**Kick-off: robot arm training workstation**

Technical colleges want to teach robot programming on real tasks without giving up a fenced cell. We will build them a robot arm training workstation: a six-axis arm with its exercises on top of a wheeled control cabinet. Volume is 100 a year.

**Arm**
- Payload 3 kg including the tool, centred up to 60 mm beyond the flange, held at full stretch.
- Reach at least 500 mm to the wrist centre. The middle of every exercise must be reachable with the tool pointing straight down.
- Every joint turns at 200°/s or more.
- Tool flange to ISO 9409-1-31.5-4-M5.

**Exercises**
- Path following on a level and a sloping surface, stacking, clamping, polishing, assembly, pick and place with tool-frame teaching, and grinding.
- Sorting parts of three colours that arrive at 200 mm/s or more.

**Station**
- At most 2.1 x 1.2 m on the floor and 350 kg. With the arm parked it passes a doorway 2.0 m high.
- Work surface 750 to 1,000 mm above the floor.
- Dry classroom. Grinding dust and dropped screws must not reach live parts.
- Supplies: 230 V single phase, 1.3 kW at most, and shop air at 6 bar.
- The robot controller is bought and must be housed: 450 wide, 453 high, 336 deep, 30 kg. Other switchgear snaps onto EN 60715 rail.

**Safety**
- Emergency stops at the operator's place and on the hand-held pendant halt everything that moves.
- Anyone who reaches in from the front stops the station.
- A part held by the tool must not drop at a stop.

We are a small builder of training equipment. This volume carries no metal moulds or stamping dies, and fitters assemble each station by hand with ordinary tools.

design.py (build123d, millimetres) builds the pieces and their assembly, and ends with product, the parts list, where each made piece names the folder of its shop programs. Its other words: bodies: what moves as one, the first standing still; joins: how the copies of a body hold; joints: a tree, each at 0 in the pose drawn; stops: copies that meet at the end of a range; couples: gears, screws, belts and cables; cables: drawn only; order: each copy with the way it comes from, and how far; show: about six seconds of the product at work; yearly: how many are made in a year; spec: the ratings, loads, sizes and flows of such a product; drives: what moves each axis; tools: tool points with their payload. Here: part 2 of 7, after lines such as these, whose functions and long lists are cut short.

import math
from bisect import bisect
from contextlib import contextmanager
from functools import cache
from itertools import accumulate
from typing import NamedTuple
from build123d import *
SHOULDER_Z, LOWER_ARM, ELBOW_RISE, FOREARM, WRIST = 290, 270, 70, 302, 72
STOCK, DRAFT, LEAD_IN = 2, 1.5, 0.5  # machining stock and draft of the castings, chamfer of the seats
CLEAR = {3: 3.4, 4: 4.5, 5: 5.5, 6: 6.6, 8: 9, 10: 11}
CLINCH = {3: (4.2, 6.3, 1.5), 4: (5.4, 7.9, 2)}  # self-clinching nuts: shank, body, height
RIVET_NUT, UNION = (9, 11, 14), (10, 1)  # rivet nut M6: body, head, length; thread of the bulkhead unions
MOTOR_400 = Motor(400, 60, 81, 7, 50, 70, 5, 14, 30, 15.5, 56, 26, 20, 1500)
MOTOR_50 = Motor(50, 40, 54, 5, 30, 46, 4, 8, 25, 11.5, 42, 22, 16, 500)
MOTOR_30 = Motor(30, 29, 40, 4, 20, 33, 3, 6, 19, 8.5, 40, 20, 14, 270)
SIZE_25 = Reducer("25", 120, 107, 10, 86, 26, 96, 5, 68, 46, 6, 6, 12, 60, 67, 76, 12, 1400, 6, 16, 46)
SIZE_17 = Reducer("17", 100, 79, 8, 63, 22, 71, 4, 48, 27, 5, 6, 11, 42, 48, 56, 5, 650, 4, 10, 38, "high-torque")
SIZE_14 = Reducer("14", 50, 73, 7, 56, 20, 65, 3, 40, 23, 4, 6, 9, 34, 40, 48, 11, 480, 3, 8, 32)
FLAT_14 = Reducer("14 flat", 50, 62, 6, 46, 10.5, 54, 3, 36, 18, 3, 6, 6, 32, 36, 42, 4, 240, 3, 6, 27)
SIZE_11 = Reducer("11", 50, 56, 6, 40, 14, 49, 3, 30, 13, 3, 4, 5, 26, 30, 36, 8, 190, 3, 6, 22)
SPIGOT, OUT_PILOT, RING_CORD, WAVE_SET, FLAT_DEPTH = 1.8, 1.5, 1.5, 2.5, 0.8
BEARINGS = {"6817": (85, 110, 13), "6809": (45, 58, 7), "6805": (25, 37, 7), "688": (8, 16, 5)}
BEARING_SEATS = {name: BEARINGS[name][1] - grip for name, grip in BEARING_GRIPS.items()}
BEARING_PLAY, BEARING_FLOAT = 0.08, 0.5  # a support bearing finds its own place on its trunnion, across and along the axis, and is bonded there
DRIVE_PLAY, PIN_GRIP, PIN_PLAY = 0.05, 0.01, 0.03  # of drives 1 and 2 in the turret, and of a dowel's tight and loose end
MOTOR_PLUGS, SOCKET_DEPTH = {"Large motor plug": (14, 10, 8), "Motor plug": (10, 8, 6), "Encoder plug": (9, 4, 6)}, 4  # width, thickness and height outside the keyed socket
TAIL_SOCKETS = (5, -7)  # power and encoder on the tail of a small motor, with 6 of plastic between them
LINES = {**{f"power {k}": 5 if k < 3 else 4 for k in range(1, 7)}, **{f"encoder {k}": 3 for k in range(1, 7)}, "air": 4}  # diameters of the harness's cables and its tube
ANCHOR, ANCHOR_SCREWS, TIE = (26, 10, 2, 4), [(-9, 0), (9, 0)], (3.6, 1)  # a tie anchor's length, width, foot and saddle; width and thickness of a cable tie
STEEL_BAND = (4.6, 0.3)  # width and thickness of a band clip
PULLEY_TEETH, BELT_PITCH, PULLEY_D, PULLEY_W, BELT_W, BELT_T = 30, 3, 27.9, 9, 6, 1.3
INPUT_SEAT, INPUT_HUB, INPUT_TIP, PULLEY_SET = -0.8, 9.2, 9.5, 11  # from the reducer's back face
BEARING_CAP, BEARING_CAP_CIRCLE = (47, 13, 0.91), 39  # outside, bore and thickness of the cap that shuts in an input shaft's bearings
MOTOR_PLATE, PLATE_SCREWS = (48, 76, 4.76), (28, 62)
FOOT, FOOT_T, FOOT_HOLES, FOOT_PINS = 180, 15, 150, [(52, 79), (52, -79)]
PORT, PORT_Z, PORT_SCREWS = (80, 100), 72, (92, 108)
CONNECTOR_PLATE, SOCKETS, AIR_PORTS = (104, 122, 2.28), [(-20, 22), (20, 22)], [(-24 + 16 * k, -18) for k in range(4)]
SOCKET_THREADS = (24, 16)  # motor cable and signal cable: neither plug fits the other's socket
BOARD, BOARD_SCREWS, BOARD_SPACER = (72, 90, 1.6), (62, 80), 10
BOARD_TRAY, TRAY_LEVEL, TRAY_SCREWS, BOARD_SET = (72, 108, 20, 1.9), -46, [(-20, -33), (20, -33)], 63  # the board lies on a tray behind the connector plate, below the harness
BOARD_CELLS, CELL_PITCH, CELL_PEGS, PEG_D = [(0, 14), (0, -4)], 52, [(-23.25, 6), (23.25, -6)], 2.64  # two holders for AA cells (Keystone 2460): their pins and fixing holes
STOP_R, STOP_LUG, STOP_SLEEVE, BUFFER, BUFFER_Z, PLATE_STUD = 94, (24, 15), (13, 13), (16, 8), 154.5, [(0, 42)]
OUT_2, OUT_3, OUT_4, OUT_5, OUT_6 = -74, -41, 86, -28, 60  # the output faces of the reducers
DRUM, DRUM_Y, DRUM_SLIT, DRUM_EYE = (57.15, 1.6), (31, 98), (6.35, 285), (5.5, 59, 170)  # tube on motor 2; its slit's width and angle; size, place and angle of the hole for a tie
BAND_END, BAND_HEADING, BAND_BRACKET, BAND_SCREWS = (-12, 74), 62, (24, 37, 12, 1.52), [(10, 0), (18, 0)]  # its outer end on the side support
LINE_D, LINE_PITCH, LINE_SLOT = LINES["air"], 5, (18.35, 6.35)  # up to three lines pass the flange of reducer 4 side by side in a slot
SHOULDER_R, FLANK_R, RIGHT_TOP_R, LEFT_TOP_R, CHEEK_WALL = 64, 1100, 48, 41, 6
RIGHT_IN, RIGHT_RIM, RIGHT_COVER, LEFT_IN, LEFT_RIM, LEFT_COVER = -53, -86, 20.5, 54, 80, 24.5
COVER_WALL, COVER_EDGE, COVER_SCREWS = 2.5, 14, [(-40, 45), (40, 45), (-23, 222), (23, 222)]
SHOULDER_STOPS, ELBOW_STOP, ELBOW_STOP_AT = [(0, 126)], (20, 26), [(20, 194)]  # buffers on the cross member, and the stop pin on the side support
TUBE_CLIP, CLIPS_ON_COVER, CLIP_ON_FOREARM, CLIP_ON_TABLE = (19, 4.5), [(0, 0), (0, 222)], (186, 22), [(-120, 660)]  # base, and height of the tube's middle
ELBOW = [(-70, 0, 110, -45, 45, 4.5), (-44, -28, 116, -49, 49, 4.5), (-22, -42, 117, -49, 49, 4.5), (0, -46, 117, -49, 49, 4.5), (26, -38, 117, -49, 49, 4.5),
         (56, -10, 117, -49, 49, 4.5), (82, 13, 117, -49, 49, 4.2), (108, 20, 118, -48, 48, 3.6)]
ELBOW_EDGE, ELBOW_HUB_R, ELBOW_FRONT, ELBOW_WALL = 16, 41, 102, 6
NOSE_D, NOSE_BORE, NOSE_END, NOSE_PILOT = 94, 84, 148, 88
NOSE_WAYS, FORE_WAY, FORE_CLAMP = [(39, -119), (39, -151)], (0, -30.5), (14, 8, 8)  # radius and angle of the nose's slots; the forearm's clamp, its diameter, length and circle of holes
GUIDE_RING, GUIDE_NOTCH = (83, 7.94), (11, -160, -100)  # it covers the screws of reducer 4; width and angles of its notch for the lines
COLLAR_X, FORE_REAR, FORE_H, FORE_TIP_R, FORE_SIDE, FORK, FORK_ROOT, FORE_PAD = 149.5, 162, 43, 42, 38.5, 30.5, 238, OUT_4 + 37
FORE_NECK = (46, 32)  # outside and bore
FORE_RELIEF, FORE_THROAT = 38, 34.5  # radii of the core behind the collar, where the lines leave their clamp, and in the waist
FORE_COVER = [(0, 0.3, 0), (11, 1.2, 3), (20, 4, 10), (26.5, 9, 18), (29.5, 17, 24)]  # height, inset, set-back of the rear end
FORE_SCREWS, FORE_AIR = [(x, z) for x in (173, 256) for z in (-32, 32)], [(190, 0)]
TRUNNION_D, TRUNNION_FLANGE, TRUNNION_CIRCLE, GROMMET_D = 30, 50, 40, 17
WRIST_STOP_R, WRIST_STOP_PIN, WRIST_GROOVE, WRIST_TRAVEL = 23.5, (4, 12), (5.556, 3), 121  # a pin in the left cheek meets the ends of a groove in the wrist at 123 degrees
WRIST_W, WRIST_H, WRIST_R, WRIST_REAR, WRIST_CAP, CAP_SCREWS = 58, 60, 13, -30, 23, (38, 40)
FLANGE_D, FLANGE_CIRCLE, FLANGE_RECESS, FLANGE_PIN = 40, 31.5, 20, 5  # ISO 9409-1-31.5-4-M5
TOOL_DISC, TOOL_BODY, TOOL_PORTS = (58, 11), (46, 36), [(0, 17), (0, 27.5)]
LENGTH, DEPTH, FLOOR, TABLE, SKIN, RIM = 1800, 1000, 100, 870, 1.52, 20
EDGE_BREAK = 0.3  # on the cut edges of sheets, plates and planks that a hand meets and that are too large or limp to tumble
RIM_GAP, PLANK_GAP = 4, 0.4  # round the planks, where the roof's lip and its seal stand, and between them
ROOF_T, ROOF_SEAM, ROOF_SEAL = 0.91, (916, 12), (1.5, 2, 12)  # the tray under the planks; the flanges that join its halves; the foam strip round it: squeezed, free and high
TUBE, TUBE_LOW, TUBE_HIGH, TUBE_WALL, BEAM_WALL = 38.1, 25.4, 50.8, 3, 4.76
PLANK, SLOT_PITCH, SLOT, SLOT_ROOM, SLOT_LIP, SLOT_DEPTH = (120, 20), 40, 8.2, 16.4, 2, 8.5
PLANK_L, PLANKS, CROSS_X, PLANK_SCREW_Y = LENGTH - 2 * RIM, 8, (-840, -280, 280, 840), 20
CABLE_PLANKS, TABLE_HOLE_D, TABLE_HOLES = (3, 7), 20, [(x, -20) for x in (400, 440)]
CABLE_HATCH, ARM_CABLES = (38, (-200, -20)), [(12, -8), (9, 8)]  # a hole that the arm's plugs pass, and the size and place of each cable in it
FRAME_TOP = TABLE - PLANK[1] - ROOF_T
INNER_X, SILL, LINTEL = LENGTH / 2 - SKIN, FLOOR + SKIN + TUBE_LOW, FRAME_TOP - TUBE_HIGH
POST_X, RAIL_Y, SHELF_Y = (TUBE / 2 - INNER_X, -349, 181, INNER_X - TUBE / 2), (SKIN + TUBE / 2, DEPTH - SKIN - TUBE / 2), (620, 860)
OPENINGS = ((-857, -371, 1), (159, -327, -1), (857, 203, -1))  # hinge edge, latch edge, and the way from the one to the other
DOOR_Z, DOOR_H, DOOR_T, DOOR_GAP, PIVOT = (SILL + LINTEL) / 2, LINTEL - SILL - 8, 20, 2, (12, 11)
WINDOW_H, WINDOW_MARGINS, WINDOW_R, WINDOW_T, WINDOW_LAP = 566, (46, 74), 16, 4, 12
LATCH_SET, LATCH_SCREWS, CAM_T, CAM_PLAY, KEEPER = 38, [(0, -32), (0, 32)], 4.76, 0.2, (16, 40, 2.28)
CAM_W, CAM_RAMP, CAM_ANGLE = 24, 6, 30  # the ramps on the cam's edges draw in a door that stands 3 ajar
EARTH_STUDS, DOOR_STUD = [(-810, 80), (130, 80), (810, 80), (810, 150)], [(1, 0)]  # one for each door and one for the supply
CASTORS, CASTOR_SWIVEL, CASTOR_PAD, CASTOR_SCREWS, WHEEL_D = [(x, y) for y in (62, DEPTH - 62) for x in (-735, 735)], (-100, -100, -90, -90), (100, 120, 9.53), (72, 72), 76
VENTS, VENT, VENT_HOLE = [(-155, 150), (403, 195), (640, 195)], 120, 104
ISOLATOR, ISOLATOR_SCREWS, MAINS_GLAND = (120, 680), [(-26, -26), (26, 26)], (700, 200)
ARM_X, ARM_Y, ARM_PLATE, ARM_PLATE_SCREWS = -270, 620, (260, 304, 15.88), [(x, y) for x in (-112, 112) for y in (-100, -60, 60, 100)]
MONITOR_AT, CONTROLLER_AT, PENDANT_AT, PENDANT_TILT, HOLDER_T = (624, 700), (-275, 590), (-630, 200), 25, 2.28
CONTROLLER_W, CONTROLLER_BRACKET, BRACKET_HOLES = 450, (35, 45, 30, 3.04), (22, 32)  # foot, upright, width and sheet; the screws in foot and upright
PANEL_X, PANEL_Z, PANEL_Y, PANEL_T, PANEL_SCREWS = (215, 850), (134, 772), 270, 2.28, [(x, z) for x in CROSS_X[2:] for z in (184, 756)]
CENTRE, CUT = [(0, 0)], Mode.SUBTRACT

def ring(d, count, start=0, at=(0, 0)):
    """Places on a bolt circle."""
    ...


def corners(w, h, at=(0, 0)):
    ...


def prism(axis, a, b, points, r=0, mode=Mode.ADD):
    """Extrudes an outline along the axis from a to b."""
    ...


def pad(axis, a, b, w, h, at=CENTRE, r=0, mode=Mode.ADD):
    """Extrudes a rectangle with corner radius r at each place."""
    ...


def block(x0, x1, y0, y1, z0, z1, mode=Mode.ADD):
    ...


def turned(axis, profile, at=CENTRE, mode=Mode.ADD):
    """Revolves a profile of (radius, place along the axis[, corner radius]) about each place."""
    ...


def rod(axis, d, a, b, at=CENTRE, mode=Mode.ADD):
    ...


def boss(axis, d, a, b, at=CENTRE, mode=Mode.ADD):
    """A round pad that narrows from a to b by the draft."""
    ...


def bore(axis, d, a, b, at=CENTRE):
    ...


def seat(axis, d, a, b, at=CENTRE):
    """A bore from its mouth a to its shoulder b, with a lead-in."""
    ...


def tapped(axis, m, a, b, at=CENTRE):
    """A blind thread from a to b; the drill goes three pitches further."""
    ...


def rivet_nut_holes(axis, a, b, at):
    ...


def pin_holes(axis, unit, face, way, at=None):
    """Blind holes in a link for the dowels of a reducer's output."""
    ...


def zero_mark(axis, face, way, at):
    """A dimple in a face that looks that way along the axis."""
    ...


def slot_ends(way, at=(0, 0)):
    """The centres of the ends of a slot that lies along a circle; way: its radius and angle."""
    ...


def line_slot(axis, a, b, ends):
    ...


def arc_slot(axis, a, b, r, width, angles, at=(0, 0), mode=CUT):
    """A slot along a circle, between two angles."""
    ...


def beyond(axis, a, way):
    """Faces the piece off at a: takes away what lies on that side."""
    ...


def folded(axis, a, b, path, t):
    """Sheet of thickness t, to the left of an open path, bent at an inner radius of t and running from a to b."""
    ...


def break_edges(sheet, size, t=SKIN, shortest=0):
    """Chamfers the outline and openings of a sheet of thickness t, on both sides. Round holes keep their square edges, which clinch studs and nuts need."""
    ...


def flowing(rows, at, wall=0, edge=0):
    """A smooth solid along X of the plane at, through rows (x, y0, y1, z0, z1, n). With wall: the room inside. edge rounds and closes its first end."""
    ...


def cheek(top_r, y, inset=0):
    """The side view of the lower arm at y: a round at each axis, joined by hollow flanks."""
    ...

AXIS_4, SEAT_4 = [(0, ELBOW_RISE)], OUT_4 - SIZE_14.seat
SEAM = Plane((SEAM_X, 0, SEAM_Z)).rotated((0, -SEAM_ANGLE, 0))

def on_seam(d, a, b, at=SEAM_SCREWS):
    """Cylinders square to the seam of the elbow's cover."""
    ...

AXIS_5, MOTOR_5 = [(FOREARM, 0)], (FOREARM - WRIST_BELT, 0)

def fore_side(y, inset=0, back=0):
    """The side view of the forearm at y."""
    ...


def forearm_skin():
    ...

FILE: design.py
@cache
def forearm_room():
    cone, end = COLLAR_X + 10.5, FORE_REAR + 10
    with BuildPart() as room:
        turned("X", [(0, COLLAR_X + 8), (FORE_RELIEF, COLLAR_X + 8, 2), (FORE_RELIEF, cone), (FORE_THROAT, cone + FORE_RELIEF - FORE_THROAT, 3), (FORE_THROAT, end), (0, end)])
        pad("X", COLLAR_X, end, 2 * FORK, 2 * FORE_H, mode=Mode.INTERSECT)  # the cheeks run into the collar at their full thickness
        pad("Y", -FORK, FORK, FORK_ROOT - 8 - (FORE_REAR + 5), 2 * FORE_H - 12, [((FORK_ROOT - 8 + FORE_REAR + 5) / 2, 0)], r=6)
        rod("X", 34, FORK_ROOT - 10, FORK_ROOT + 2)  # the key reaches the screws through it
        prism("Z", -FORE_H - 15, FORE_H + 15, [(FORK_ROOT, -FORK, 4), (FOREARM + 60, -FORK), (FOREARM + 60, FORK), (FORK_ROOT, FORK, 4)])
        pad("Y", 0, -FORE_SIDE - 15, 46, 45, [MOTOR_5], r=5)
        pad("Y", 0, FORE_SIDE + 15, 58, 51, [(MOTOR_5[0] - 6, 0)], r=5)
        boss("X", FORE_NECK[1] - 3, COLLAR_X + 9, FORE_PAD + STOCK)
        rod("Z", 20, FORE_H - 10, FORE_H, FORE_AIR, CUT)  # boss for the air union
    return room.part


@cache
def make_forearm():
    with BuildPart() as forearm:
        add(forearm_skin())
        add(forearm_room(), mode=CUT)
        for way in (-1, 1):
            block(FORE_REAR - 1, 400, way * FORE_SIDE, way * 60, -60, 60, CUT)
        beyond("X", OUT_4 - OUT_PILOT, -1)
        turned("X", [(FORE_NECK[0] / 2, OUT_4 - 5), (60, OUT_4 - 5), (60, COLLAR_X), (FORE_NECK[0] / 2, COLLAR_X)], mode=CUT)
        seat("X", SIZE_14.out_d + 0.03, OUT_4 - OUT_PILOT, OUT_4)
        bore("X", FORE_NECK[1], FORE_PAD, COLLAR_X + 9)
        bore("X", CLEAR[4], OUT_4, FORE_PAD, ring(SIZE_14.out_circle, 6))
        pin_holes("X", SIZE_14, OUT_4, 1)
        bore("X", FORE_CLAMP[0], COLLAR_X, COLLAR_X + FORE_CLAMP[1] + 2, [FORE_WAY])
        bore("Z", 16, FORE_H, FORE_H + 3, FORE_AIR)
        bore("Z", UNION[0], FORE_H - 11, FORE_H, FORE_AIR)
        seat("Y", FLAT_14.body_d + 0.03, -FORE_SIDE, -FORK, AXIS_5)
        bore("Y", 3, -FORE_SIDE, -FORK, ring(FLAT_14.circle, 6, at=AXIS_5[0]) + FORE_SCREWS)
        bore("Y", 4, -FORE_SIDE, -FORK, corners(*PLATE_SCREWS, MOTOR_5))
        seat("Y", TRUNNION_D + 0.02, FORE_SIDE, FORK, AXIS_5)
        bore("Y", 3, FORE_SIDE, FORK, ring(TRUNNION_CIRCLE, 4, 45, AXIS_5[0]) + FORE_SCREWS)
        bore("Y", WRIST_STOP_PIN[0] - PIN_GRIP, FORE_SIDE, FORK, [(FOREARM - WRIST_STOP_R, 0)])
        zero_mark("Z", NOSE_D / 2 - 1, 1, (COLLAR_X + 3, 0))
        zero_mark("Z", FORE_TIP_R, 1, (FOREARM, FORK + 4))
    return forearm.part


# ---------------------------------------------------------------- the arm's machined pieces
WRIST_FRONT, WRIST_PINS = OUT_6 - SIZE_11.seat, ring(SIZE_11.circle, 3, 90)[:2]  # the adapter fits its dowels only with its zero mark on top


@cache
def make_wrist_body():
    side = WRIST_W / 2
    with BuildPart() as wrist:
        pad("X", WRIST_REAR, WRIST_FRONT, WRIST_W, WRIST_H, r=WRIST_R)
        bore("X", 36, WRIST_REAR, WRIST_FRONT)
        seat("X", MOTOR_30.corners + 1, WRIST_FRONT, WRIST_FRONT - 9)
        tapped("X", 3, WRIST_FRONT, WRIST_FRONT - 7, ring(SIZE_11.circle, 6))
        tapped("X", 3, WRIST_REAR, WRIST_REAR + 7, corners(*CAP_SCREWS))
        bore("Y", FLAT_14.out_d + 0.03, -side, OUT_5)
        bore("Y", 26, 0, OUT_5 + 7)
        bore("Y", CLEAR[3], OUT_5, OUT_5 + 7, ring(FLAT_14.out_circle, 6))
        pin_holes("Y", FLAT_14, OUT_5, 1)
        seat("Y", BEARING_SEATS["6805"], side, side - BEARINGS["6805"][2])
        bore("Y", 32, side, 0)
        bore("X", SIZE_11.pin - PIN_GRIP, WRIST_FRONT, WRIST_FRONT - SIZE_11.pin_length / 2, WRIST_PINS)
        with BuildSketch(Plane.XZ.offset(-side)):
            SlotArc(Edge.make_circle(WRIST_STOP_R, start_angle=180 - WRIST_TRAVEL, end_angle=180 + WRIST_TRAVEL), WRIST_GROOVE[0])
        extrude(amount=WRIST_GROOVE[1], mode=CUT)
        zero_mark("Z", WRIST_H / 2, 1, (0, side - WRIST_R - 2))
    return wrist.part


def adapter_face(unit, d):
    """The profile of a flange that closes a reducer's back, from the bore d over its spigot."""
    r = unit.pilot / 2 - 0.01
    return [(d / 2, -SPIGOT), (r - LEAD_IN, -SPIGOT), (r, LEAD_IN - SPIGOT), (r, 0)]


def motor_seat(unit, motor):
    seat("Z", motor.pilot + 0.03, unit.adapter, -SPIGOT)
    tapped("Z", motor.screw, unit.adapter, unit.adapter - 1.6 * motor.screw, ring(motor.circle, 4, 45))
    bore("Z", CLEAR[unit.screw], 0, unit.adapter, ring(unit.circle, 6))


@cache
def motor_adapter(unit, motor):
    """Between a reducer's back (z = 0) and its motor."""
    r = unit.flange_d / 2
    with BuildPart() as adapter:
        turned("Z", [*adapter_face(unit, 0), (r, 0), (r, unit.adapter - LEAD_IN), (r - LEAD_IN, unit.adapter), (0, unit.adapter)])
        motor_seat(unit, motor)
    return adapter.part


def make_shoulder_adapter():
    return motor_adapter(SIZE_25, MOTOR_400)


@cache
def make_wrist_adapter():
    with BuildPart() as adapter:
        add(motor_adapter(SIZE_11, MOTOR_30))
        pin_holes("Z", SIZE_11, SIZE_11.adapter, -1, [(u, -v) for u, v in WRIST_PINS])
        zero_mark("Y", -SIZE_11.flange_d / 2, -1, (0, 2))
    return adapter.part


@cache
def make_elbow_nose():
    """Motor adapter of axis 4 and the long sleeve round its reducer and the forearm's neck; the harness rolls inside it."""
    back, r, pilot = OUT_4 - SIZE_14.back, NOSE_D / 2, NOSE_PILOT / 2 - 0.02
    end, face = back - NOSE_END, back - ELBOW_FRONT - 0.3
    with BuildPart() as nose:
        turned("Z", [(0, 0), (NOSE_BORE / 2, 0), (NOSE_BORE / 2, end + 1), (NOSE_BORE / 2 + 1, end), (r - 1, end), (r, end + 1), (r, face - 1), (r - 1, face), (pilot, face), (pilot, SIZE_14.adapter - LEAD_IN),
                     (pilot - LEAD_IN, SIZE_14.adapter), (0, SIZE_14.adapter)])
        turned("Z", [*adapter_face(SIZE_14, 0), (0, 0)])
        motor_seat(SIZE_14, MOTOR_50)
        for way in NOSE_WAYS:
            line_slot("Z", -0.5, SIZE_14.adapter, [(u, -v) for u, v in slot_ends(way)])
        zero_mark("Y", -r, -1, (0, end + 4))
    return nose.part


@cache
def make_guide_ring():
    """Lies on the flange of reducer 4 at z = 0 and takes its screws' heads; the harness lies on its smooth face."""
    (d, t), (width, *angles) = GUIDE_RING, GUIDE_NOTCH
    with BuildPart() as guide:
        rod("Z", d, 0, t)
        bore("Z", SIZE_14.body_d + 0.6, 0, t)
        bore("Z", CLEAR[3], 0, t, ring(SIZE_14.circle, 6))
        bore("Z", 6, t - 3, t, ring(SIZE_14.circle, 6))
        arc_slot("Z", 0, t, (SIZE_14.flange_d + width) / 2, width, angles)
    return guide.part


@cache
def make_harness_drum():
    """A slit tube on the brake of motor 2. It carries the lines through the trunnion, and their spiral winds on its end."""
    (d, wall), (slit, slit_angle), (eye, eye_y, eye_angle) = DRUM, DRUM_SLIT, DRUM_EYE
    with BuildPart() as drum:
        rod("Z", d, *DRUM_Y)
        bore("Z", d - 2 * wall, *DRUM_Y)
        block(0, d, -slit / 2, slit / 2, *DRUM_Y, CUT)
        with Locations(Rot(0, 0, slit_angle - eye_angle) * Pos(d / 2, 0, eye_y) * Rot(0, 90, 0)):
            Hole(eye / 2, 2 * wall)
    return drum.part


@cache
def make_harness_bracket():
    """The band of lines is tied to its back at x = 0."""
    foot, upright, w, t = BAND_BRACKET
    with BuildPart() as bracket:
        folded("Y", -w / 2, w / 2, [(0, upright), (0, 0), (foot, 0)], t)
        bore("Z", CLEAR[3], 0, t, BAND_SCREWS)
        block(-1, 2 * t + 2, -2.5, 2.5, -1, 2 * t + 1, CUT)  # the tie passes through the bend
    return bracket.part


BEARING_CAP_SCREWS = ring(BEARING_CAP_CIRCLE, 3, 30)


@cache
def input_housing(unit):
    """Closes a belt-driven reducer and holds the two bearings of its input shaft between a shoulder and the cap."""
    r, hub, hole = unit.flange_d / 2, BEARING_CAP[0] / 2, BEARING_CAP[1]
    with BuildPart() as housing:
        turned("Z", [*adapter_face(unit, hole), (r, 0), (r, unit.adapter - LEAD_IN), (r - LEAD_IN, unit.adapter), (hub, unit.adapter), (hub, INPUT_HUB - LEAD_IN), (hub - LEAD_IN, INPUT_HUB), (hole / 2, INPUT_HUB)])
        seat("Z", BEARING_SEATS["688"], INPUT_HUB, INPUT_SEAT)
        bore("Z", CLEAR[unit.screw], 0, unit.adapter, ring(unit.circle, 6))
        tapped("Z", 3, INPUT_HUB, INPUT_HUB - 6, BEARING_CAP_SCREWS)
    return housing.part


@cache
def make_bearing_cap():
    d, hole, t = BEARING_CAP
    with BuildPart() as cap:
        rod("Z", d, 0, t)
        bore("Z", hole, 0, t)
        bore("Z", CLEAR[3], 0, t, BEARING_CAP_SCREWS)
    return cap.part


def make_elbow_input_housing():
    return input_housing(SIZE_17)


def make_wrist_input_housing():
    return input_housing(FLAT_14)


def shaft_flat(d, a, b):
    block(d / 2 - FLAT_DEPTH, d, -d, d, a, b, CUT)


@cache
def make_input_shaft():
    end = PULLEY_SET + PULLEY_W
    with BuildPart() as shaft:
        turned("Z", [(0, -INPUT_TIP), (3.7, -INPUT_TIP), (4, 0.3 - INPUT_TIP), (4, -WAVE_SET), (5, -WAVE_SET), (5, INPUT_SEAT), (4, INPUT_SEAT), (4, end - LEAD_IN), (4 - LEAD_IN, end), (0, end)])
        shaft_flat(8, -INPUT_TIP, -WAVE_SET)
        shaft_flat(8, PULLEY_SET, end)
        tapped("Z", 3, -INPUT_TIP, 7 - INPUT_TIP)
    return shaft.part


@cache
def make_motor_plate():
    """Slides along x to tension the belt."""
    with BuildPart() as plate:
        pad("Z", 0, MOTOR_PLATE[2], *MOTOR_PLATE[:2], r=5)
        bore("Z", MOTOR_50.pilot + 0.3, 0, MOTOR_PLATE[2])
        bore("Z", 4, 0, MOTOR_PLATE[2], ring(MOTOR_50.circle, 4, 45))
        with BuildSketch():
            with GridLocations(*PLATE_SCREWS, 2, 2):
                SlotOverall(7.5, CLEAR[4])
        extrude(amount=MOTOR_PLATE[2], mode=CUT)
    return plate.part


@cache
def make_wrist_trunnion():
    """Screwed to the left cheek (z = 0); the wrist's bearing runs on its end and the cable passes through it."""
    r, shoulder = (BEARINGS["6805"][0] - BEARING_PLAY) / 2, WRIST_W / 2 + BEARING_FLOAT - FORE_SIDE
    end = shoulder - BEARING_FLOAT - BEARINGS["6805"][2]
    with BuildPart() as trunnion:
        turned("Z", [(GROMMET_D / 2, end), (r - LEAD_IN, end), (r, end + LEAD_IN), (r, shoulder), (TRUNNION_D / 2 - LEAD_IN, shoulder), (TRUNNION_D / 2, shoulder + LEAD_IN), (TRUNNION_D / 2, 0), (TRUNNION_FLANGE / 2, 0),
                     (TRUNNION_FLANGE / 2, 3.5), (TRUNNION_FLANGE / 2 - LEAD_IN, 4), (GROMMET_D / 2, 4)])
        bore("Z", CLEAR[3], 0, 4, ring(TRUNNION_CIRCLE, 4, 45))
    return trunnion.part


FLANGE_T, FLANGE_DOWEL = WRIST - OUT_6, [(FLANGE_CIRCLE / 2, 0)]


@cache
def make_tool_flange():
    """ISO 9409-1-31.5-4-M5, its face at z = 0."""
    r = FLANGE_D / 2
    with BuildPart() as flange:
        turned("Z", [(0, -FLANGE_T - 1.5), (2.7, -FLANGE_T - 1.5), (2.99, -FLANGE_T - 1.2), (2.99, -FLANGE_T), (r - LEAD_IN, -FLANGE_T), (r, LEAD_IN - FLANGE_T), (r, -LEAD_IN), (r - LEAD_IN, 0), (0, 0)])
        seat("Z", FLANGE_RECESS + 0.01, 0, -6.5)
        bore("Z", CLEAR[3], -FLANGE_T, 0, ring(SIZE_11.out_circle, 4))
        bore("Z", 5, -FLANGE_T, 0, ring(FLANGE_CIRCLE, 4, 45))
        bore("Z", FLANGE_PIN - 0.01, -6, 0, FLANGE_DOWEL)
        pin_holes("Z", SIZE_11, -FLANGE_T, 1)
        zero_mark("Y", r, 1, (0, 3 - FLANGE_T))
    return flange.part


@cache
def make_tool_body():
    """Vacuum comes in by one side port and blow-off by the other; both lead to the cup."""
    (disc, disc_t), (d, length), pilot = TOOL_DISC, TOOL_BODY, FLANGE_RECESS / 2 - 0.01
    face = d / 2 - 1
    with BuildPart() as tool:
        turned("Z", [(0, -2.5), (pilot - LEAD_IN, -2.5), (pilot, -2), (pilot, 0), (disc / 2 - 1, 0), (disc / 2, 1), (disc / 2, disc_t - 1), (disc / 2 - 1, disc_t), (d / 2, disc_t), (d / 2, length - 3), (d / 2 - 3, length), (0, length)])
        bore("Z", CLEAR[5], 0, length, ring(FLANGE_CIRCLE, 4, 45))
        bore("Z", 9.5, 10, length, ring(FLANGE_CIRCLE, 4, 45))
        bore("Z", FLANGE_PIN + 0.03, 0, 7, FLANGE_DOWEL)
        turned("Z", [(0, disc_t + 3), (2.1, disc_t + 3), (2.1, length - 5), (2.5, length - 5), (2.5, length), (0, length)], mode=CUT)
        turned("X", [(0, 0), (1.7, 0), (1.7, face - 8.4), (2.1, face - 8.4), (2.1, face - 6), (2.5, face - 6), (2.5, face), (5, face), (5, face + 3), (0, face + 3)], TOOL_PORTS, CUT)
    return tool.part


@cache
def make_connector_plate():
    t = CONNECTOR_PLATE[2]
    with BuildPart() as plate:
        pad("Z", 0, t, *CONNECTOR_PLATE[:2], r=4)
        bore("Z", CLEAR[4], 0, t, corners(*PORT_SCREWS) + TRAY_SCREWS)
        for at, thread in zip(SOCKETS, SOCKET_THREADS):
            bore("Z", thread + 0.4, 0, t, [at])
        bore("Z", UNION[0] + 0.3, 0, t, AIR_PORTS)
        bore("Z", 5, 0, t, PLATE_STUD)
    return plate.part


@cache
def make_board_tray():
    """Its back lies on the connector plate at y = 0, and it comes out with the plate when the cells are changed."""
    w, length, h, t = BOARD_TRAY
    with BuildPart() as tray:
        folded("X", -w / 2, w / 2, [(0, h), (0, 0), (length, 0)], t)
        bore("Y", CLEAR[4], 0, t, [(x, z - TRAY_LEVEL) for x, z in TRAY_SCREWS])
        bore("Z", CLEAR[3], 0, t, corners(*BOARD_SCREWS, (0, BOARD_SET)))
    return tray.part


@cache
def make_encoder_board():
    with BuildPart() as board:
        pad("Z", 0, BOARD[2], *BOARD[:2], r=3)
        bore("Z", 3.2, 0, BOARD[2], corners(*BOARD_SCREWS))
        bore("Z", PEG_D, 0, BOARD[2], [(x + u, y + v) for x, y in BOARD_CELLS for u, v in CELL_PEGS])
    return board.part


# ---------------------------------------------------------------- the arm's covers
def side_cover_shape(top_r, height, inset, skirt=0):
    """A side cover's outside, or with inset its inside; the rim lies at y = 0. The walls lean 3 degrees, to come off the forming tool."""
    slope = math.tan(math.radians(3))
    with BuildPart() as shape:
        loft([cheek(top_r, -skirt, inset - skirt * slope), cheek(top_r, height - inset, inset + (height - inset) * slope)], ruled=True)
        fillet(shape.faces().sort_by(Axis.Y)[-1].edges(), COVER_EDGE - inset)
    return shape.part


@cache
def side_cover(top_r, height):
    with BuildPart() as cover:
        add(side_cover_shape(top_r, height, 0))
        add(side_cover_shape(top_r, height, COVER_WALL, 1), mode=CUT)
        beyond("Y", 0.3, -1)  # the trimmed rim stands just off the casting
        bore("Y", CLEAR[3], 0, height, COVER_SCREWS)
    return cover.part


def make_belt_cover():
    return side_cover(RIGHT_TOP_R, RIGHT_COVER)


def make_cable_cover():
    return side_cover(LEFT_TOP_R, LEFT_COVER)


@cache
def make_elbow_cover():
    with BuildPart() as room:
        add(flowing(ELBOW, Plane.XZ, COVER_WALL, ELBOW_EDGE))
        beyond("X", ELBOW_FRONT - COVER_WALL, 1)
        add(on_seam(11, -1, 90), mode=CUT)
    with BuildPart() as cover:
        add(flowing(ELBOW, Plane.XZ, edge=ELBOW_EDGE))
        split(bisect_by=SEAM, keep=Keep.TOP)
        beyond("X", ELBOW_FRONT - 0.3, 1)
        add(room.part, mode=CUT)
        bore("X", NOSE_PILOT + 0.6, ELBOW_FRONT - 2 * COVER_WALL, ELBOW_FRONT, AXIS_4)
        add(on_seam(CLEAR[3], 0, 4) + on_seam(6.6, 4, 90), mode=CUT)
    return cover.part


@cache
def make_forearm_cover():
    """The same on both sides; its rim lies at y = 0."""
    top = FORE_COVER[-1][0]
    with BuildPart() as room:
        loft([fore_side(y * (top - COVER_WALL) / top, inset + COVER_WALL - y / top, back and back + COVER_WALL - y / top) for y, inset, back in FORE_COVER])
        rod("Y", 9, 0, top, FORE_SCREWS, CUT)
    with BuildPart() as cover:
        loft([fore_side(*row) for row in FORE_COVER])
        add(room.part, mode=CUT)
        bore("Y", CLEAR[3], 0, 6, FORE_SCREWS)
        bore("Y", 6.2, 6, top, FORE_SCREWS)
    return cover.part


@cache
def make_wrist_cap():
    end = WRIST_REAR - WRIST_CAP
    with BuildPart() as room:
        pad("X", end + COVER_WALL, WRIST_REAR, WRIST_W - 2 * COVER_WALL, WRIST_H - 2 * COVER_WALL, r=WRIST_R - COVER_WALL)
        fillet(room.faces().sort_by(Axis.X)[0].edges(), 6.5)
        pad("X", end, WRIST_REAR, 18, 18, corners(CAP_SCREWS[0] + 9, CAP_SCREWS[1] + 9), r=4.5, mode=CUT)
    with BuildPart() as cap:
        pad("X", end, WRIST_REAR, WRIST_W, WRIST_H, r=WRIST_R)
        fillet(cap.faces().sort_by(Axis.X)[0].edges(), 9)
        add(room.part, mode=CUT)
        bore("X", CLEAR[3], end, WRIST_REAR, corners(*CAP_SCREWS))
        bore("X", 6.2, end, WRIST_REAR - 6, corners(*CAP_SCREWS))
    return cap.part


# ---------------------------------------------------------------- standard parts
HEADS = {"Cap": ("ISO4762", {3: (5.5, 3, 2.5), 4: (7, 4, 3), 5: (8.5, 5, 4), 6: (10, 6, 5), 8: (13, 8, 6), 10: (16, 10, 8)}),  # head across, high, key
         "Button": ("ISO7380", {3: (5.7, 1.65, 2), 4: (7.6, 2.2, 2.5), 5: (9.5, 2.75, 3), 6: (10.5, 3.3, 4)}),
         "Countersunk": ("ISO10642", {4: (8.96, 2.48, 2.5), 5: (11.2, 3.1, 3)}),
         "Set": ("ISO4026", {2: (2, 0, 0.9), 3: (3, 0, 1.5)})}


def hexagon(flats, a, b, mode=Mode.ADD):
    prism("Z", a, b, ring(flats / math.cos(math.pi / 6), 6), mode=mode)


@cache
def make_screw(kind, m, length):
    d, h, key = HEADS[kind][1][m]
    head = {"Cap": [(m / 2, 0), (d / 2, 0), (d / 2, 0.9 * h), (d / 2 - 0.1 * h, h), (0, h)], "Button": [(m / 2, 0), (d / 2, 0), (d / 2, 0.15 * h), (0.42 * d, 0.6 * h), (0.24 * d, h), (0, h)],
            "Countersunk": [(m / 2, -h), (d / 2, 0), (0, 0)], "Set": [(m / 2, 0), (0, 0)]}[kind]
    with BuildPart() as screw:
        turned("Z", [(0, -length), (0.38 * m, -length), (m / 2, 0.12 * m - length), *head])
        hexagon(key, head[-1][1] - 0.55 * (h or m), head[-1][1], CUT)
    return screw.part


@cache
def make_round(d, a, b, hole=0):
    """Pins, washers and other plain rounds."""
    with BuildPart() as part:
        turned("Z", [(hole / 2, a), (d / 2, a), (d / 2, b), (hole / 2, b)])
    return part.part


@cache
def make_bearing(name, outer):
    d, outside, width = BEARINGS[name]
    race = d + 0.32 * (outside - d)
    with BuildPart() as bearing:
        if outer:
            shield = outside / 2 - 0.16 * (outside - d)
            turned("Z", [(race / 2 + 0.05, 0.3), (shield, 0.3), (shield, 0), (outside / 2, 0), (outside / 2, width), (shield, width), (shield, width - 0.3), (race / 2 + 0.05, width - 0.3)])
        else:
            add(make_round(race, 0, width, d))
    return bearing.part


@cache
def make_o_ring(d):
    with BuildPart() as o_ring:
        Torus((d + RING_CORD) / 2, RING_CORD / 2)
    return o_ring.part


@cache
def make_spacer(length):
    """Hexagon spacer M3, a stud at z = 0 and a thread at its top."""
    with BuildPart() as spacer:
        hexagon(5.5, 0, length)
        rod("Z", 3, -6, 0)
        bore("Z", 3, length - 8, length)
    return spacer.part


@cache
def make_nut(m, flats, height):
    with BuildPart() as nut:
        hexagon(flats, 0, height)
        bore("Z", m, 0, height)
    return nut.part


@cache
def make_lock_nut():
    """M5, with a nylon insert."""
    with BuildPart() as nut:
        hexagon(8, 0, 4.7)
        turned("Z", [(0, 4.7), (3.75, 4.7), (3.2, 6.2), (0, 6.2)])
        bore("Z", 5, 0, 6.2)
    return nut.part


def make_clinch_nut(m):
    shank, body, height = CLINCH[m]
    return turned_piece([(m / 2, -0.9), (shank / 2, -0.9), (shank / 2, 0), (body / 2, 0), (body / 2, height), (m / 2, height)])


def make_rivet_nut():
    """Its head lies flush at z = 0."""
    body, head, length = RIVET_NUT
    return turned_piece([(3, -length), (body / 2, -length), (body / 2, (body - head) / 2), (head / 2, 0), (3, 0)])


def make_earth_stud():
    return turned_piece([(0, 0), (2.5, 0), (2.5, 11.4), (1.9, 12), (0, 12)])


# ---------------------------------------------------------------- motors, reducers, belts
def octagon(flats):
    return ring(flats / math.cos(math.pi / 8), 8, 22.5)


def motor_body(motor):
    return min(motor.square, motor.circle - HEADS["Cap"][1][motor.screw][0] - 1)


@cache
def make_stator(motor):
    with BuildPart() as stator:
        pad("Z", 0, motor.flange, motor.square, motor.square)
        rod("Z", motor.corners, 0, motor.flange, mode=Mode.INTERSECT)
        prism("Z", motor.flange, motor.stator, octagon(motor_body(motor)))
        rod("Z", motor.pilot, -2.5, 0)
        bore("Z", CLEAR[motor.screw], 0, motor.flange, ring(motor.circle, 4, 45))
        bore("Z", motor.shaft + 0.06, -2.5, motor.stator)
        bore("Z", motor.square / 2 + 1, 8, motor.stator - 6)
        cut_sockets(motor)
    return stator.part


@cache
def make_rotor(motor):
    with BuildPart() as rotor:
        rod("Z", motor.shaft, -motor.reach, motor.stator + motor.brake + motor.encoder / 2)
        rod("Z", motor.square / 2, 8.05, motor.stator - 6.05)
        shaft_flat(motor.shaft, -motor.reach, motor.flat - motor.reach)
        bore("Z", motor.screw // 5 + 3, -motor.reach, 9 - motor.reach)
    return rotor.part

def make_brake(motor):
    return make_round(0.9 * motor_body(motor), motor.stator, motor.stator + motor.brake, motor.shaft + 0.5)


def motor_end(motor):
    return motor.stator + motor.brake + motor.encoder


def motor_sockets(motor):
    """The plug and the place of its socket, for power and for the encoder. A large motor takes its power at the stator's side."""
    power, encoder = (Pos(0, y, motor_end(motor)) for y in TAIL_SOCKETS)
    side = Plane((-motor_body(motor) / 2, 0, motor.stator - 14), x_dir=(0, 1, 0), z_dir=(-1, 0, 0)).location
    return {"power": ("Large motor plug", side) if motor is MOTOR_400 else ("Motor plug", power), "encoder": ("Encoder plug", encoder)}


@cache
def make_motor_plug(name):
    """The cable leaves it along x."""
    w, t, h = MOTOR_PLUGS[name]
    with BuildPart() as plug:
        prism("Z", -SOCKET_DEPTH, 0, [(-w / 2, -t / 2), (w / 2, -t / 2), (w / 2, t / 2 - 2), (w / 2 - 2, t / 2), (-w / 2, t / 2)])
        pad("Z", 0, h, w + 1, t + 1, r=1)
    return plug.part


def cut_sockets(motor):
    add([place * make_motor_plug(name) for name, place in motor_sockets(motor).values()], mode=CUT)


@cache
def make_encoder(motor):
    start = motor.stator + motor.brake
    with BuildPart() as encoder:
        rod("Z", max(0.77 * motor_body(motor), 23), start, start + motor.encoder)
        fillet(encoder.edges().sort_by(Axis.Z)[-1], 1)
        bore("Z", motor.shaft + 0.5, start, start + motor.encoder / 2 + 1)
        cut_sockets(motor)
    return encoder.part


def roller_race(unit, play):
    """The V of the crossed-roller bearing between output and housing."""
    r, z = unit.out_d / 2 + play, (unit.floor + 2.5) / 2
    return [(r, z - 1), (r + 1, z), (r, z + 1)]


@cache
def make_circular_spline(unit):
    r, teeth, groove = unit.out_d / 2 + 0.05, unit.wave_d / 2 + 1.1, (unit.ring + RING_CORD) / 2
    with BuildPart() as housing:
        turned("Z", [(r, 2.5), *roller_race(unit, 0.05), (r, unit.floor + 0.1), (teeth, unit.floor + 0.1), (teeth, unit.back - 2), (unit.pilot / 2, unit.back - 2), (unit.pilot / 2, unit.back),
                     (groove - 1, unit.back), (groove - 1, unit.back - 1.15), (groove + 1, unit.back - 1.15), (groove + 1, unit.back), (unit.flange_d / 2, unit.back), (unit.flange_d / 2, unit.nose),
                     (unit.body_d / 2, unit.nose), (unit.body_d / 2, 3), (unit.body_d / 2 - 0.5, 2.5)])
        bore("Z", CLEAR[unit.screw], unit.nose, unit.back, ring(unit.circle, 6))
    return housing.part


@cache
def make_flexspline(unit):
    r, cup = unit.out_d / 2, unit.wave_d / 2
    with BuildPart() as output:
        turned("Z", [(3, 0), (r - 0.3, 0), (r, 0.3), *roller_race(unit, 0), (r, unit.floor), (cup + 1, unit.floor), (cup + 1, unit.back - WAVE_SET), (cup + 0.05, unit.back - WAVE_SET),
                     (cup + 0.05, unit.floor), (4, unit.floor), (4, 3), (3, 3)])
        bore("Z", unit.out_screw, 0, unit.floor, ring(unit.out_circle, unit.out_count))
        bore("Z", unit.pin - PIN_GRIP, 0, unit.pin_length / 2, unit.pins)
    return output.part


def flatted_bore(d, a, b):
    with BuildPart(mode=Mode.PRIVATE) as hole:
        rod("Z", d + 0.02, a, b)
        block(d / 2 - FLAT_DEPTH + 0.01, d, -d, d, a, b, CUT)
    return hole.part


@cache
def make_wave_generator(unit, shaft, tip):
    """On the flat of a shaft that ends at tip; the screw in the shaft's end bears on its web."""
    with BuildPart() as wave:
        rod("Z", unit.wave_d, tip - 0.5, unit.back - WAVE_SET)
        add(flatted_bore(shaft, tip, unit.back), mode=CUT)
        bore("Z", CLEAR[3 + (shaft > 8)], tip - 1, tip + 1)
    return wave.part


@cache
def make_pulley():
    """30 teeth of 3 mm pitch, with flanges, a bore of 8 and a set screw."""
    with BuildPart() as pulley:
        with BuildSketch(Plane.XY.offset(1)):
            Circle(PULLEY_D / 2)
            with PolarLocations(PULLEY_D / 2 - 0.3, PULLEY_TEETH):
                Circle(0.85, mode=CUT)
        extrude(amount=PULLEY_W - 2)
        rod("Z", PULLEY_D + 4, 0, 1)
        rod("Z", PULLEY_D + 4, PULLEY_W - 1, PULLEY_W)
        rod("Z", 10, INPUT_HUB - PULLEY_SET, 0)
        bore("Z", 8.02, INPUT_HUB - PULLEY_SET, PULLEY_W)
        bore("X", 3, 0, PULLEY_D / 2, [(0, PULLEY_W / 2)])
    return pulley.part


@cache
def make_belt(centres, d=PULLEY_D, width=BELT_W, t=BELT_T):
    """Round two wheels, at the origin and at x = centres. The teeth of a toothed belt lie in the pulleys' grooves"""
    with BuildPart() as belt:
        with BuildSketch():
            with Locations((centres / 2, 0)):
                SlotCenterToCenter(centres, d + 2 * t)
                SlotCenterToCenter(centres, d, mode=CUT)
        extrude(amount=width / 2, both=True)
    return belt.part


@cache
def make_buffer():
    with BuildPart() as buffer:
        turned("Z", [(0, -6), (2, -6), (2, 0), (BUFFER[0] / 2, 0), (BUFFER[0] / 2, BUFFER[1], 1), (0, BUFFER[1])])
    return buffer.part


def make_stop_pin():
    r, length = ELBOW_STOP[0] / 2, ELBOW_STOP[1]
    return turned_piece([(4, 0), (r, 0), (r, length, 2), (0, length), (0, 20), (4, 20)])


# Where each line passes the clamps at axis 4
NOSE_CLAMPS = {"Line clamp 11": {"power 5": LINE_PITCH, "power 6": 0, "air": -LINE_PITCH}, "Encoder line clamp": {"encoder 5": LINE_PITCH / 2, "encoder 6": -LINE_PITCH / 2}}
FORE_LINES = dict(zip(("power 6", "air", "encoder 6", "encoder 5", "power 5"), ring(FORE_CLAMP[2], 5)))


@cache
def make_line_clamp(name):
    """Two rubber halves, drawn as one, that grip their lines and fill their slot"""
    with BuildPart() as clamp:
        with BuildSketch():
            SlotOverall(LINE_SLOT[0] + 0.3, LINE_SLOT[1] + 0.3)
        extrude(amount=SIZE_14.adapter)
        for line, x in NOSE_CLAMPS[name].items():
            bore("Z", LINES[line], 0, SIZE_14.adapter, [(x, 0)])
    return clamp.part


@cache
def make_forearm_clamp():
    d, length, _ = FORE_CLAMP
    with BuildPart() as clamp:
        rod("Z", d + 0.8, 0, length)  # free size; its bore squeezes it onto the lines
        for line, at in FORE_LINES.items():
            bore("Z", LINES[line], 0, length, [at])
    return clamp.part


@cache
def make_tie_anchor(d):
    """With its tie, round a bundle that runs along x."""
    length, w, foot, saddle = ANCHOR
    middle = [(0, saddle + d / 2)]
    with BuildPart() as anchor:
        pad("Z", 0, foot, length, w, r=3)
        pad("Z", foot, saddle + 1, 8, w)
        rod("X", d + 2 * TIE[1] - 0.4, -TIE[0] / 2, TIE[0] / 2, middle)
        bore("X", d, -4, 4, middle)
        bore("Z", CLEAR[3], 0, foot, ANCHOR_SCREWS)
    return anchor.part


@cache
def make_round_tie(d, spread):
    """A cable tie round a body of diameter d and the lines on it, which reach so many degrees to each side of x."""
    leave = spread + math.degrees(math.acos(d / (d + 2 * LINE_D)))
    with BuildPart() as tie:
        with BuildSketch():
            for inner, mode in ((d + 2 * TIE[1], Mode.ADD), (d, CUT)):
                with BuildLine():
                    over = ThreePointArc(*[ring(inner + 2 * LINE_D, 1, angle)[0] for angle in (-spread, 0, spread)])
                    behind = ThreePointArc(*[ring(inner, 1, angle)[0] for angle in (leave, 180, -leave)])
                    Line(over @ 1, behind @ 0)
                    Line(behind @ 1, over @ 0)
                make_face(mode=mode)
        extrude(amount=TIE[0])
        block(-d / 2 - 4, -d / 2 - 0.5, -2.5, 2.5, -0.6, TIE[0] + 0.6)
    return tie.part


@cache
def make_band_tie(length):
    """A cable tie along z round a wall, whose face lies at x = 0 and whose end at z = 0, and the band of lines on its -x side."""
    w, t = TIE
    with BuildPart() as tie:
        prism("Y", -w / 2, w / 2, [(-LINE_D - t, -length - t), (DRUM[1] + t, -length - t), (DRUM[1] + t, t), (-LINE_D - t, t)], t)
        block(-LINE_D, DRUM[1] + 0.06, -w, w, -length, 0, CUT)
    return tie.part


@cache
def make_drum_band():
    width, t = STEEL_BAND
    with BuildPart() as band:
        rod("Z", DRUM[0] + 2 * t, 0, width)
        block(-DRUM[0] / 2 - 3, 0, -4, 4, 0, width)
        bore("Z", DRUM[0], 0, width)
    return band.part


@cache
def make_tube_clip():
    """The tube runs along y."""
    w, h = TUBE_CLIP
    with BuildPart() as clip:
        pad("Z", 0, 2, w, w, r=2)
        prism("Y", -3, 3, [(-3.5, 2), (3.5, 2), (3.5, h + 3.5, 3), (-3.5, h + 3.5, 3)])
        bore("Y", LINE_D, -3, 3, [(0, h)])
    return clip.part


@cache
def make_grommet(d, grip):
    r = d / 2
    with BuildPart() as grommet:
        turned("Z", [(r - 1.5, -grip - 2.4), (r - 0.5, -grip - 2.4), (r + 0.5, -grip), (r, -grip), (r, 0), (r + 2, 0), (r + 2, 1.5), (r - 1.5, 1.5)])
    return grommet.part


@cache
def make_split_grommet(name):
    """Its two halves close round the cables once their plugs are through; drawn as one"""
    d, grip = GROMMETS[name]
    with BuildPart() as grommet:
        add(make_grommet(d, grip))
        rod("Z", d - 2, -3, 1.5)
        for cable_d, at in TABLE_CABLES[name]:
            bore("Z", cable_d, -3, 1.5, [at])
    return grommet.part


@cache
def make_socket(thread):
    """Keyed round socket; its thread passes through the plate to a ring nut."""
    r = thread / 2
    with BuildPart() as socket:
        turned("Z", [(0, -12), (r, -12), (r, 0), (r + 3, 0), (r + 3, 3), (r + 1, 3), (r + 1, 14), (r - 2, 14), (r - 2, 4), (0, 4)])
        block(r - 3, r - 1, -1, 1, 4, 14)
    return socket.part


def make_plug(thread):
    r, shell = thread / 2, thread / 2 + thread // 5 + 1
    return turned_piece([(r + 1, 4), (shell, 4), (shell, 24), (shell - 2, 26), (shell - 2, 52), (r - 3, 62), (0, 62), (0, 14), (r + 1, 14)])


@cache
def make_air_fitting():
    """Push-in fitting, M5 to a tube of 4."""
    with BuildPart() as fitting:
        hexagon(8, 0, 5)
        turned("Z", [(0, -4), (2.5, -4), (2.5, 5), (4, 5), (4, 13), (3, 13), (3, 14), (4.5, 14), (4.5, 15.5), (0, 15.5)])
        bore("Z", 2.5, -4, 16)
        bore("Z", 4, 4, 16)
    return fitting.part


@cache
def make_air_union():
    """Takes a tube of 4 at each end; its thread passes through the wall."""
    r = UNION[0] / 2
    with BuildPart() as union:
        hexagon(12, 0, 4)
        turned("Z", [(0, -15), (4, -15), (4, -12), (r, -12), (r, 4), (4, 4), (4, 10), (3, 10), (3, 11), (4.5, 11), (4.5, 12.5), (0, 12.5)])
        bore("Z", 2.5, -15, 13)
        bore("Z", 4, 1, 13)
        bore("Z", 4, -15, -4)
    return union.part


@cache
def make_suction_cup():
    with BuildPart() as cup:
        turned("Z", [(1.2, -4), (2.5, -4), (2.5, 0), (6, 0), (6, 3), (10, 5), (7, 7), (10, 11), (9, 11), (1.2, 7)])
    return cup.part


# ---------------------------------------------------------------- the cabinet
def tube(axis, a, b, w, h, wall=TUBE_WALL):
    pad(axis, a, b, w, h, r=wall + 1)
    pad(axis, a, b, w - 2 * wall, h - 2 * wall, r=1, mode=CUT)


PIVOTS = [(edge + way * (DOOR_GAP + PIVOT[0]), PIVOT[1]) for edge, _, way in OPENINGS]
CROSS_L, UPRIGHT_H, PLANK_Y = DEPTH - 2 * (SKIN + TUBE), FRAME_TOP - TUBE - FLOOR - SKIN, [RIM + PLANK[0] * (k + 0.5) for k in range(PLANKS)]


@cache
def long_rail(height, pivot_side):
    """Front and back rails are the same piece; only the front ones get rivet nuts for the door pivots."""
    with BuildPart() as rail:
        tube("X", -INNER_X, INNER_X, TUBE, height)
        rivet_nut_holes("Z", pivot_side * height / 2, pivot_side * (height / 2 - TUBE_WALL), [(x, y - RAIL_Y[0]) for x, y in PIVOTS])
    return rail.part


def make_bottom_rail():
    return long_rail(TUBE_LOW, 1)


def make_top_rail():
    return long_rail(TUBE_HIGH, -1)


@cache
def plain_tube(axis, a, b, w, h):
    with BuildPart() as length:
        tube(axis, a, b, w, h)
    return length.part


def make_end_rail():
    return plain_tube("Y", -CROSS_L / 2, CROSS_L / 2, TUBE, TUBE_LOW)


SHELF_NUTS = [CONTROLLER_AT[0] + way * (CONTROLLER_W / 2 + BRACKET_HOLES[0]) for way in (-1, 1)]


@cache
def make_shelf_rail():
    with BuildPart() as rail:
        tube("X", TUBE - INNER_X, INNER_X - TUBE, TUBE, TUBE_LOW)
        rivet_nut_holes("Z", TUBE_LOW / 2, TUBE_LOW / 2 - TUBE_WALL, [(x, 0) for x in SHELF_NUTS])
    return rail.part


@cache
def make_controller_bracket():
    """Its back at x = 0, on the controller's side."""
    foot, upright, w, t = CONTROLLER_BRACKET
    with BuildPart() as bracket:
        folded("Y", -w / 2, w / 2, [(0, upright), (0, 0), (foot, 0)], t)
        bore("Z", CLEAR[6] + 1, 0, t, [(BRACKET_HOLES[0], 0)])
        bore("X", CLEAR[6] + 1, 0, t, [(0, BRACKET_HOLES[1])])
    return bracket.part


def make_frame_post():
    return plain_tube("Z", 0, LINTEL - SILL, TUBE, TUBE)


@cache
def make_cross_member():
    with BuildPart() as member:
        tube("Y", -CROSS_L / 2, CROSS_L / 2, TUBE, TUBE)
        rivet_nut_holes("Z", TUBE / 2, TUBE / 2 - TUBE_WALL, [(0, y + PLANK_SCREW_Y - DEPTH / 2) for y in PLANK_Y])
    return member.part


@cache
def make_panel_upright():
    with BuildPart() as upright:
        tube("Z", 0, UPRIGHT_H, TUBE, TUBE)
        rivet_nut_holes("Y", -TUBE / 2, TUBE_WALL - TUBE / 2, [(0, z - FLOOR - SKIN) for _, z in PANEL_SCREWS[:2]])
    return upright.part


def around(at, places):
    return [(at[0] + u, at[1] + v) for u, v in places]


HOLDER_SCREWS = [(-100, -20), (100, -20)]


@cache
def make_floor_sheet(edge=EDGE_BREAK):
    with BuildPart() as floor:
        block(-INNER_X, INNER_X, SKIN, DEPTH - SKIN, 0, SKIN)
        pad("Z", 0, SKIN, VENT_HOLE, VENT_HOLE, VENTS, r=2, mode=CUT)
        for x, y in CASTORS:  # the pads are welded to the rails through these notches
            pad("Z", 0, SKIN, CASTOR_PAD[0], CASTOR_PAD[1] + 20, [(x, y + math.copysign(10, y - DEPTH / 2))], r=3, mode=CUT)
        bore("Z", CLINCH[4][0], 0, SKIN, around(PENDANT_AT, HOLDER_SCREWS))
        bore("Z", 5, 0, SKIN, EARTH_STUDS)
        break_edges(floor, edge)
    return floor.part


def wall(half):
    """A wall of the cabinet, its outside at y = 0 and its top folded in to the table."""
    folded("X", -half, half, [(RIM - RIM_GAP, TABLE), (0, TABLE), (0, FLOOR)], SKIN)


@cache
def make_front_panel(edge=EDGE_BREAK):
    with BuildPart() as panel:
        wall(LENGTH / 2)
        for a, b, _ in OPENINGS:
            pad("Y", 0, SKIN, abs(b - a), DOOR_H + 2 * DOOR_GAP, [((a + b) / 2, DOOR_Z)], r=1, mode=CUT)
        break_edges(panel, edge)
    return panel.part


@cache
def make_back_panel(edge=EDGE_BREAK):
    with BuildPart() as panel:
        wall(LENGTH / 2)
        bore("Y", 24.4, 0, SKIN, [(-MAINS_GLAND[0], MAINS_GLAND[1])])
        break_edges(panel, edge)
    return panel.part


@cache
def end_panel(isolator, edge):
    with BuildPart() as panel:
        wall(DEPTH / 2 - RIM + RIM_GAP - 0.5)
        block(SKIN - DEPTH / 2, DEPTH / 2 - SKIN, 0, SKIN, FLOOR, TABLE - 4)
        if isolator:
            at = (ISOLATOR[0] - DEPTH / 2, ISOLATOR[1])
            bore("Y", 45, 0, SKIN, [at])
            bore("Y", CLEAR[4], 0, SKIN, around(at, ISOLATOR_SCREWS))
        break_edges(panel, edge)
    return panel.part


def make_left_end(edge=EDGE_BREAK):
    return end_panel(False, edge)


def make_right_end(edge=EDGE_BREAK):
    return end_panel(True, edge)


def door_width(k):
    return abs(OPENINGS[k][1] - OPENINGS[k][0]) - 2 * DOOR_GAP


def window_size(k):
    """Width and middle of the window, from the door's pivot."""
    w = door_width(k) - sum(WINDOW_MARGINS)
    return w, WINDOW_MARGINS[0] + w / 2 - PIVOT[0]


def latch_x(k):
    return door_width(k) - PIVOT[0] - LATCH_SET


@cache
def door(k, edge):
    """A pan about its pivots; it is the same upside down, so it hangs left or right."""
    x0, x1, y0, y1, h = -PIVOT[0], door_width(k) - PIVOT[0], -PIVOT[1], DOOR_T - PIVOT[1], DOOR_H / 2
    w, middle = window_size(k)
    with BuildPart() as pan:
        folded("Z", 2 * SKIN - h, h - 2 * SKIN, [(x0, y1), (x0, y0), (x1, y0), (x1, y1)], SKIN)
        folded("X", x0 + 2 * SKIN, x1 - 2 * SKIN, [(y1, h), (y0, h), (y0, -h), (y1, -h)], SKIN)
        pad("Y", y0, y0 + SKIN, w, WINDOW_H, [(middle, 0)], WINDOW_R, CUT)
        bore("Z", 8.3, -h, h)
        bore("X", 5, x0, x0 + SKIN, DOOR_STUD)
        bore("Y", 16.5, y0, y0 + SKIN, [(latch_x(k), 0)])
        bore("Y", CLEAR[4], y0, y0 + SKIN, around((latch_x(k), 0), LATCH_SCREWS))
        break_edges(pan, edge, shortest=DOOR_T)
    return pan.part


def make_narrow_door(edge=EDGE_BREAK):
    return door(0, edge)


def make_wide_door(edge=EDGE_BREAK):
    return door(2, edge)


@cache
def flat_plate(w, h, t, r=2, holes=(), edge=0):
    """A plate on z = 0; holes: (diameter, places)."""
    with BuildPart() as plate:
        pad("Z", 0, t, w, h, r=r)
        break_edges(plate, edge, t)
        for d, at in holes:
            bore("Z", d, 0, t, at)
    return plate.part


def window(k):
    return flat_plate(window_size(k)[0] + 2 * WINDOW_LAP, WINDOW_H + 2 * WINDOW_LAP, WINDOW_T, WINDOW_R)


def make_narrow_window():
    return window(0)


def make_wide_window():
    return window(2)


def make_keeper():
    return flat_plate(*KEEPER, 0)


def make_castor_pad():
    return flat_plate(*CASTOR_PAD, 3, ((8, tuple(corners(*CASTOR_SCREWS))),))


@cache
def latch_cam_blank():
    w = CAM_W / 2
    with BuildPart() as blank:
        prism("Z", 0, CAM_T, [(-10, -w), (LATCH_SET, -w), (LATCH_SET, w), (-10, w)], 6)
        pad("Z", 0, CAM_T, 8.2, 8.2, mode=CUT)
    return blank.part


CAM_RISE = CAM_RAMP * math.tan(math.radians(CAM_ANGLE))


@cache
def make_latch_cam():
    """It meets the keeper with its face at z = 0."""
    with BuildPart() as cam:
        add(latch_cam_blank())
        for way in (-1, 1):
            prism("X", -10, LATCH_SET, [(way * CAM_W / 2, 0), (way * CAM_W / 2, CAM_RISE), (way * (CAM_W / 2 - CAM_RAMP), 0)], mode=CUT)
    return cam.part


def plank_section():
    """Outline and voids of the slotted profile, 120 x 20 with three 8 mm slots a side."""
    w, h, side = PLANK[0] - PLANK_GAP, PLANK[1], []
    for y in (-SLOT_PITCH, 0, SLOT_PITCH):
        half = [(SLOT / 2, 0), (SLOT / 2, SLOT_LIP), (SLOT_ROOM / 2, SLOT_LIP), (SLOT_ROOM / 2, SLOT_DEPTH)]
        side += [(y - u, v) for u, v in half] + [(y + u, v) for u, v in half[::-1]]
    side = [(-w / 2, 0.6), (0.6 - w / 2, 0), *side, (w / 2 - 0.6, 0), (w / 2, 0.6)]
    voids = [corners(width, h - 2 * SLOT_LIP, (s * y, -h / 2)) for width, y in ((19, SLOT_PITCH / 2), (7, 54.2)) for s in (-1, 1)]
    return [(u, v - h) for u, v in side] + [(u, -v) for u, v in side[::-1]], voids


@cache
def plank(cable_holes):
    shape, voids = plank_section()
    at = [(x, PLANK_SCREW_Y) for x in CROSS_X]
    with BuildPart() as profile:
        prism("X", -PLANK_L / 2, PLANK_L / 2, shape)
        for way in (-1, 1):  # the top edge of each sawn end is broken
            prism("Y", -PLANK[0] / 2, PLANK[0] / 2, [(way * PLANK_L / 2, 0), (way * PLANK_L / 2, -EDGE_BREAK), (way * (PLANK_L / 2 - EDGE_BREAK), 0)], mode=CUT)
        for void in voids:
            prism("X", -PLANK_L / 2, PLANK_L / 2, void, mode=CUT)
        bore("Z", 11.5, -SLOT_LIP, 0, at)
        bore("Z", CLEAR[6], -PLANK[1], SLOT_LIP - PLANK[1], at)
        if cable_holes:
            bore("Z", TABLE_HOLE_D, -PLANK[1], 0, TABLE_HOLES)
            bore("Z", CABLE_HATCH[0], -PLANK[1], 0, [CABLE_HATCH[1]])
    return profile.part


def make_plank():
    return plank(False)


def make_cable_plank():
    return plank(True)


PLANK_SCREWS = [(x, y + PLANK_SCREW_Y) for y in PLANK_Y for x in CROSS_X]
ARM_TIES = [(x, y) for x, y in PLANK_SCREWS if max(abs(x - ARM_X), abs(y - ARM_Y)) < FOOT / 2]  # these pass through the arm's plate too, and tie it to the frame


ROOF = (PLANK_L + 2 * (RIM_GAP - ROOF_SEAL[0]), PLANKS * PLANK[0] + 2 * (RIM_GAP - ROOF_SEAL[0]), TABLE - FRAME_TOP)
ROOF_HOLES = [(TABLE_HOLE_D, (x, PLANK_Y[k] + y)) for k in CABLE_PLANKS for x, y in TABLE_HOLES] + [(CABLE_HATCH[0], (CABLE_HATCH[1][0], PLANK_Y[-1] + CABLE_HATCH[1][1]))]
# The grommet that seals each of these holes, with the size and place of its cables
TABLE_CABLES = {"Drive grommet": [*zip((3.5, 3.5, 3.5, 5, 3.5, 5), ring(11, 6)), (4.5, (0, 0))], "Sensor grommet": [(3.5, at) for at in ring(11, 6)], "Valve grommet": [(5.5, (0, 0))],
                "Monitor grommet": [(6.5, (-3, 0)), (4.5, (4, 0))], "Split grommet": [(d, (x, 0)) for d, x in ARM_CABLES]}


@cache
def roof(way, edge):
    """Half of the tray that shuts the cabinet and catches what falls between the planks. Sealant closes its corners and the seam, which lies over nothing live"""
    w, d, h, t = ROOF[0] / 2, ROOF[1] / 2, ROOF[2], ROOF_T
    seam, down = ROOF_SEAM
    with BuildPart() as tray:
        folded("X", way * 2 * t, way * (w - 2 * t), [(-d, h), (-d, 0), (d, 0), (d, h)], t)
        folded("Y", 2 * t - d, d - 2 * t, [(way * w / 2, 0), (way * w, 0), (way * w, h)][::way], t)
        folded("Y", -seam / 2, seam / 2, [(way * t, -down), (way * t, 0), (way * w / 2, 0)][::way], t)
        for size, at in ROOF_HOLES + [(CLEAR[6], p) for p in PLANK_SCREWS]:
            if way * at[0] > 0:
                bore("Z", size, 0, t, around((0, -DEPTH / 2), [at]))
        if edge:  # the lip ends flush with the table
            chamfer(tray.edges().group_by(Axis.Z)[-1].filter_by(lambda e: e.length > h), edge)
    return tray.part


def make_left_roof(edge=EDGE_BREAK):
    return roof(-1, edge)


def make_right_roof(edge=EDGE_BREAK):
    return roof(1, edge)


@cache
def make_roof_seal():
    """Stuck round the roof's lip; the rim of the walls squeezes its upper edge."""
    (w, d, h), (_, free, high) = ROOF, ROOF_SEAL
    with BuildPart() as seal:
        pad("Z", h - high, h, w + 2 * free, d + 2 * free)
        pad("Z", h - high, h, w, d, mode=CUT)
    return seal.part
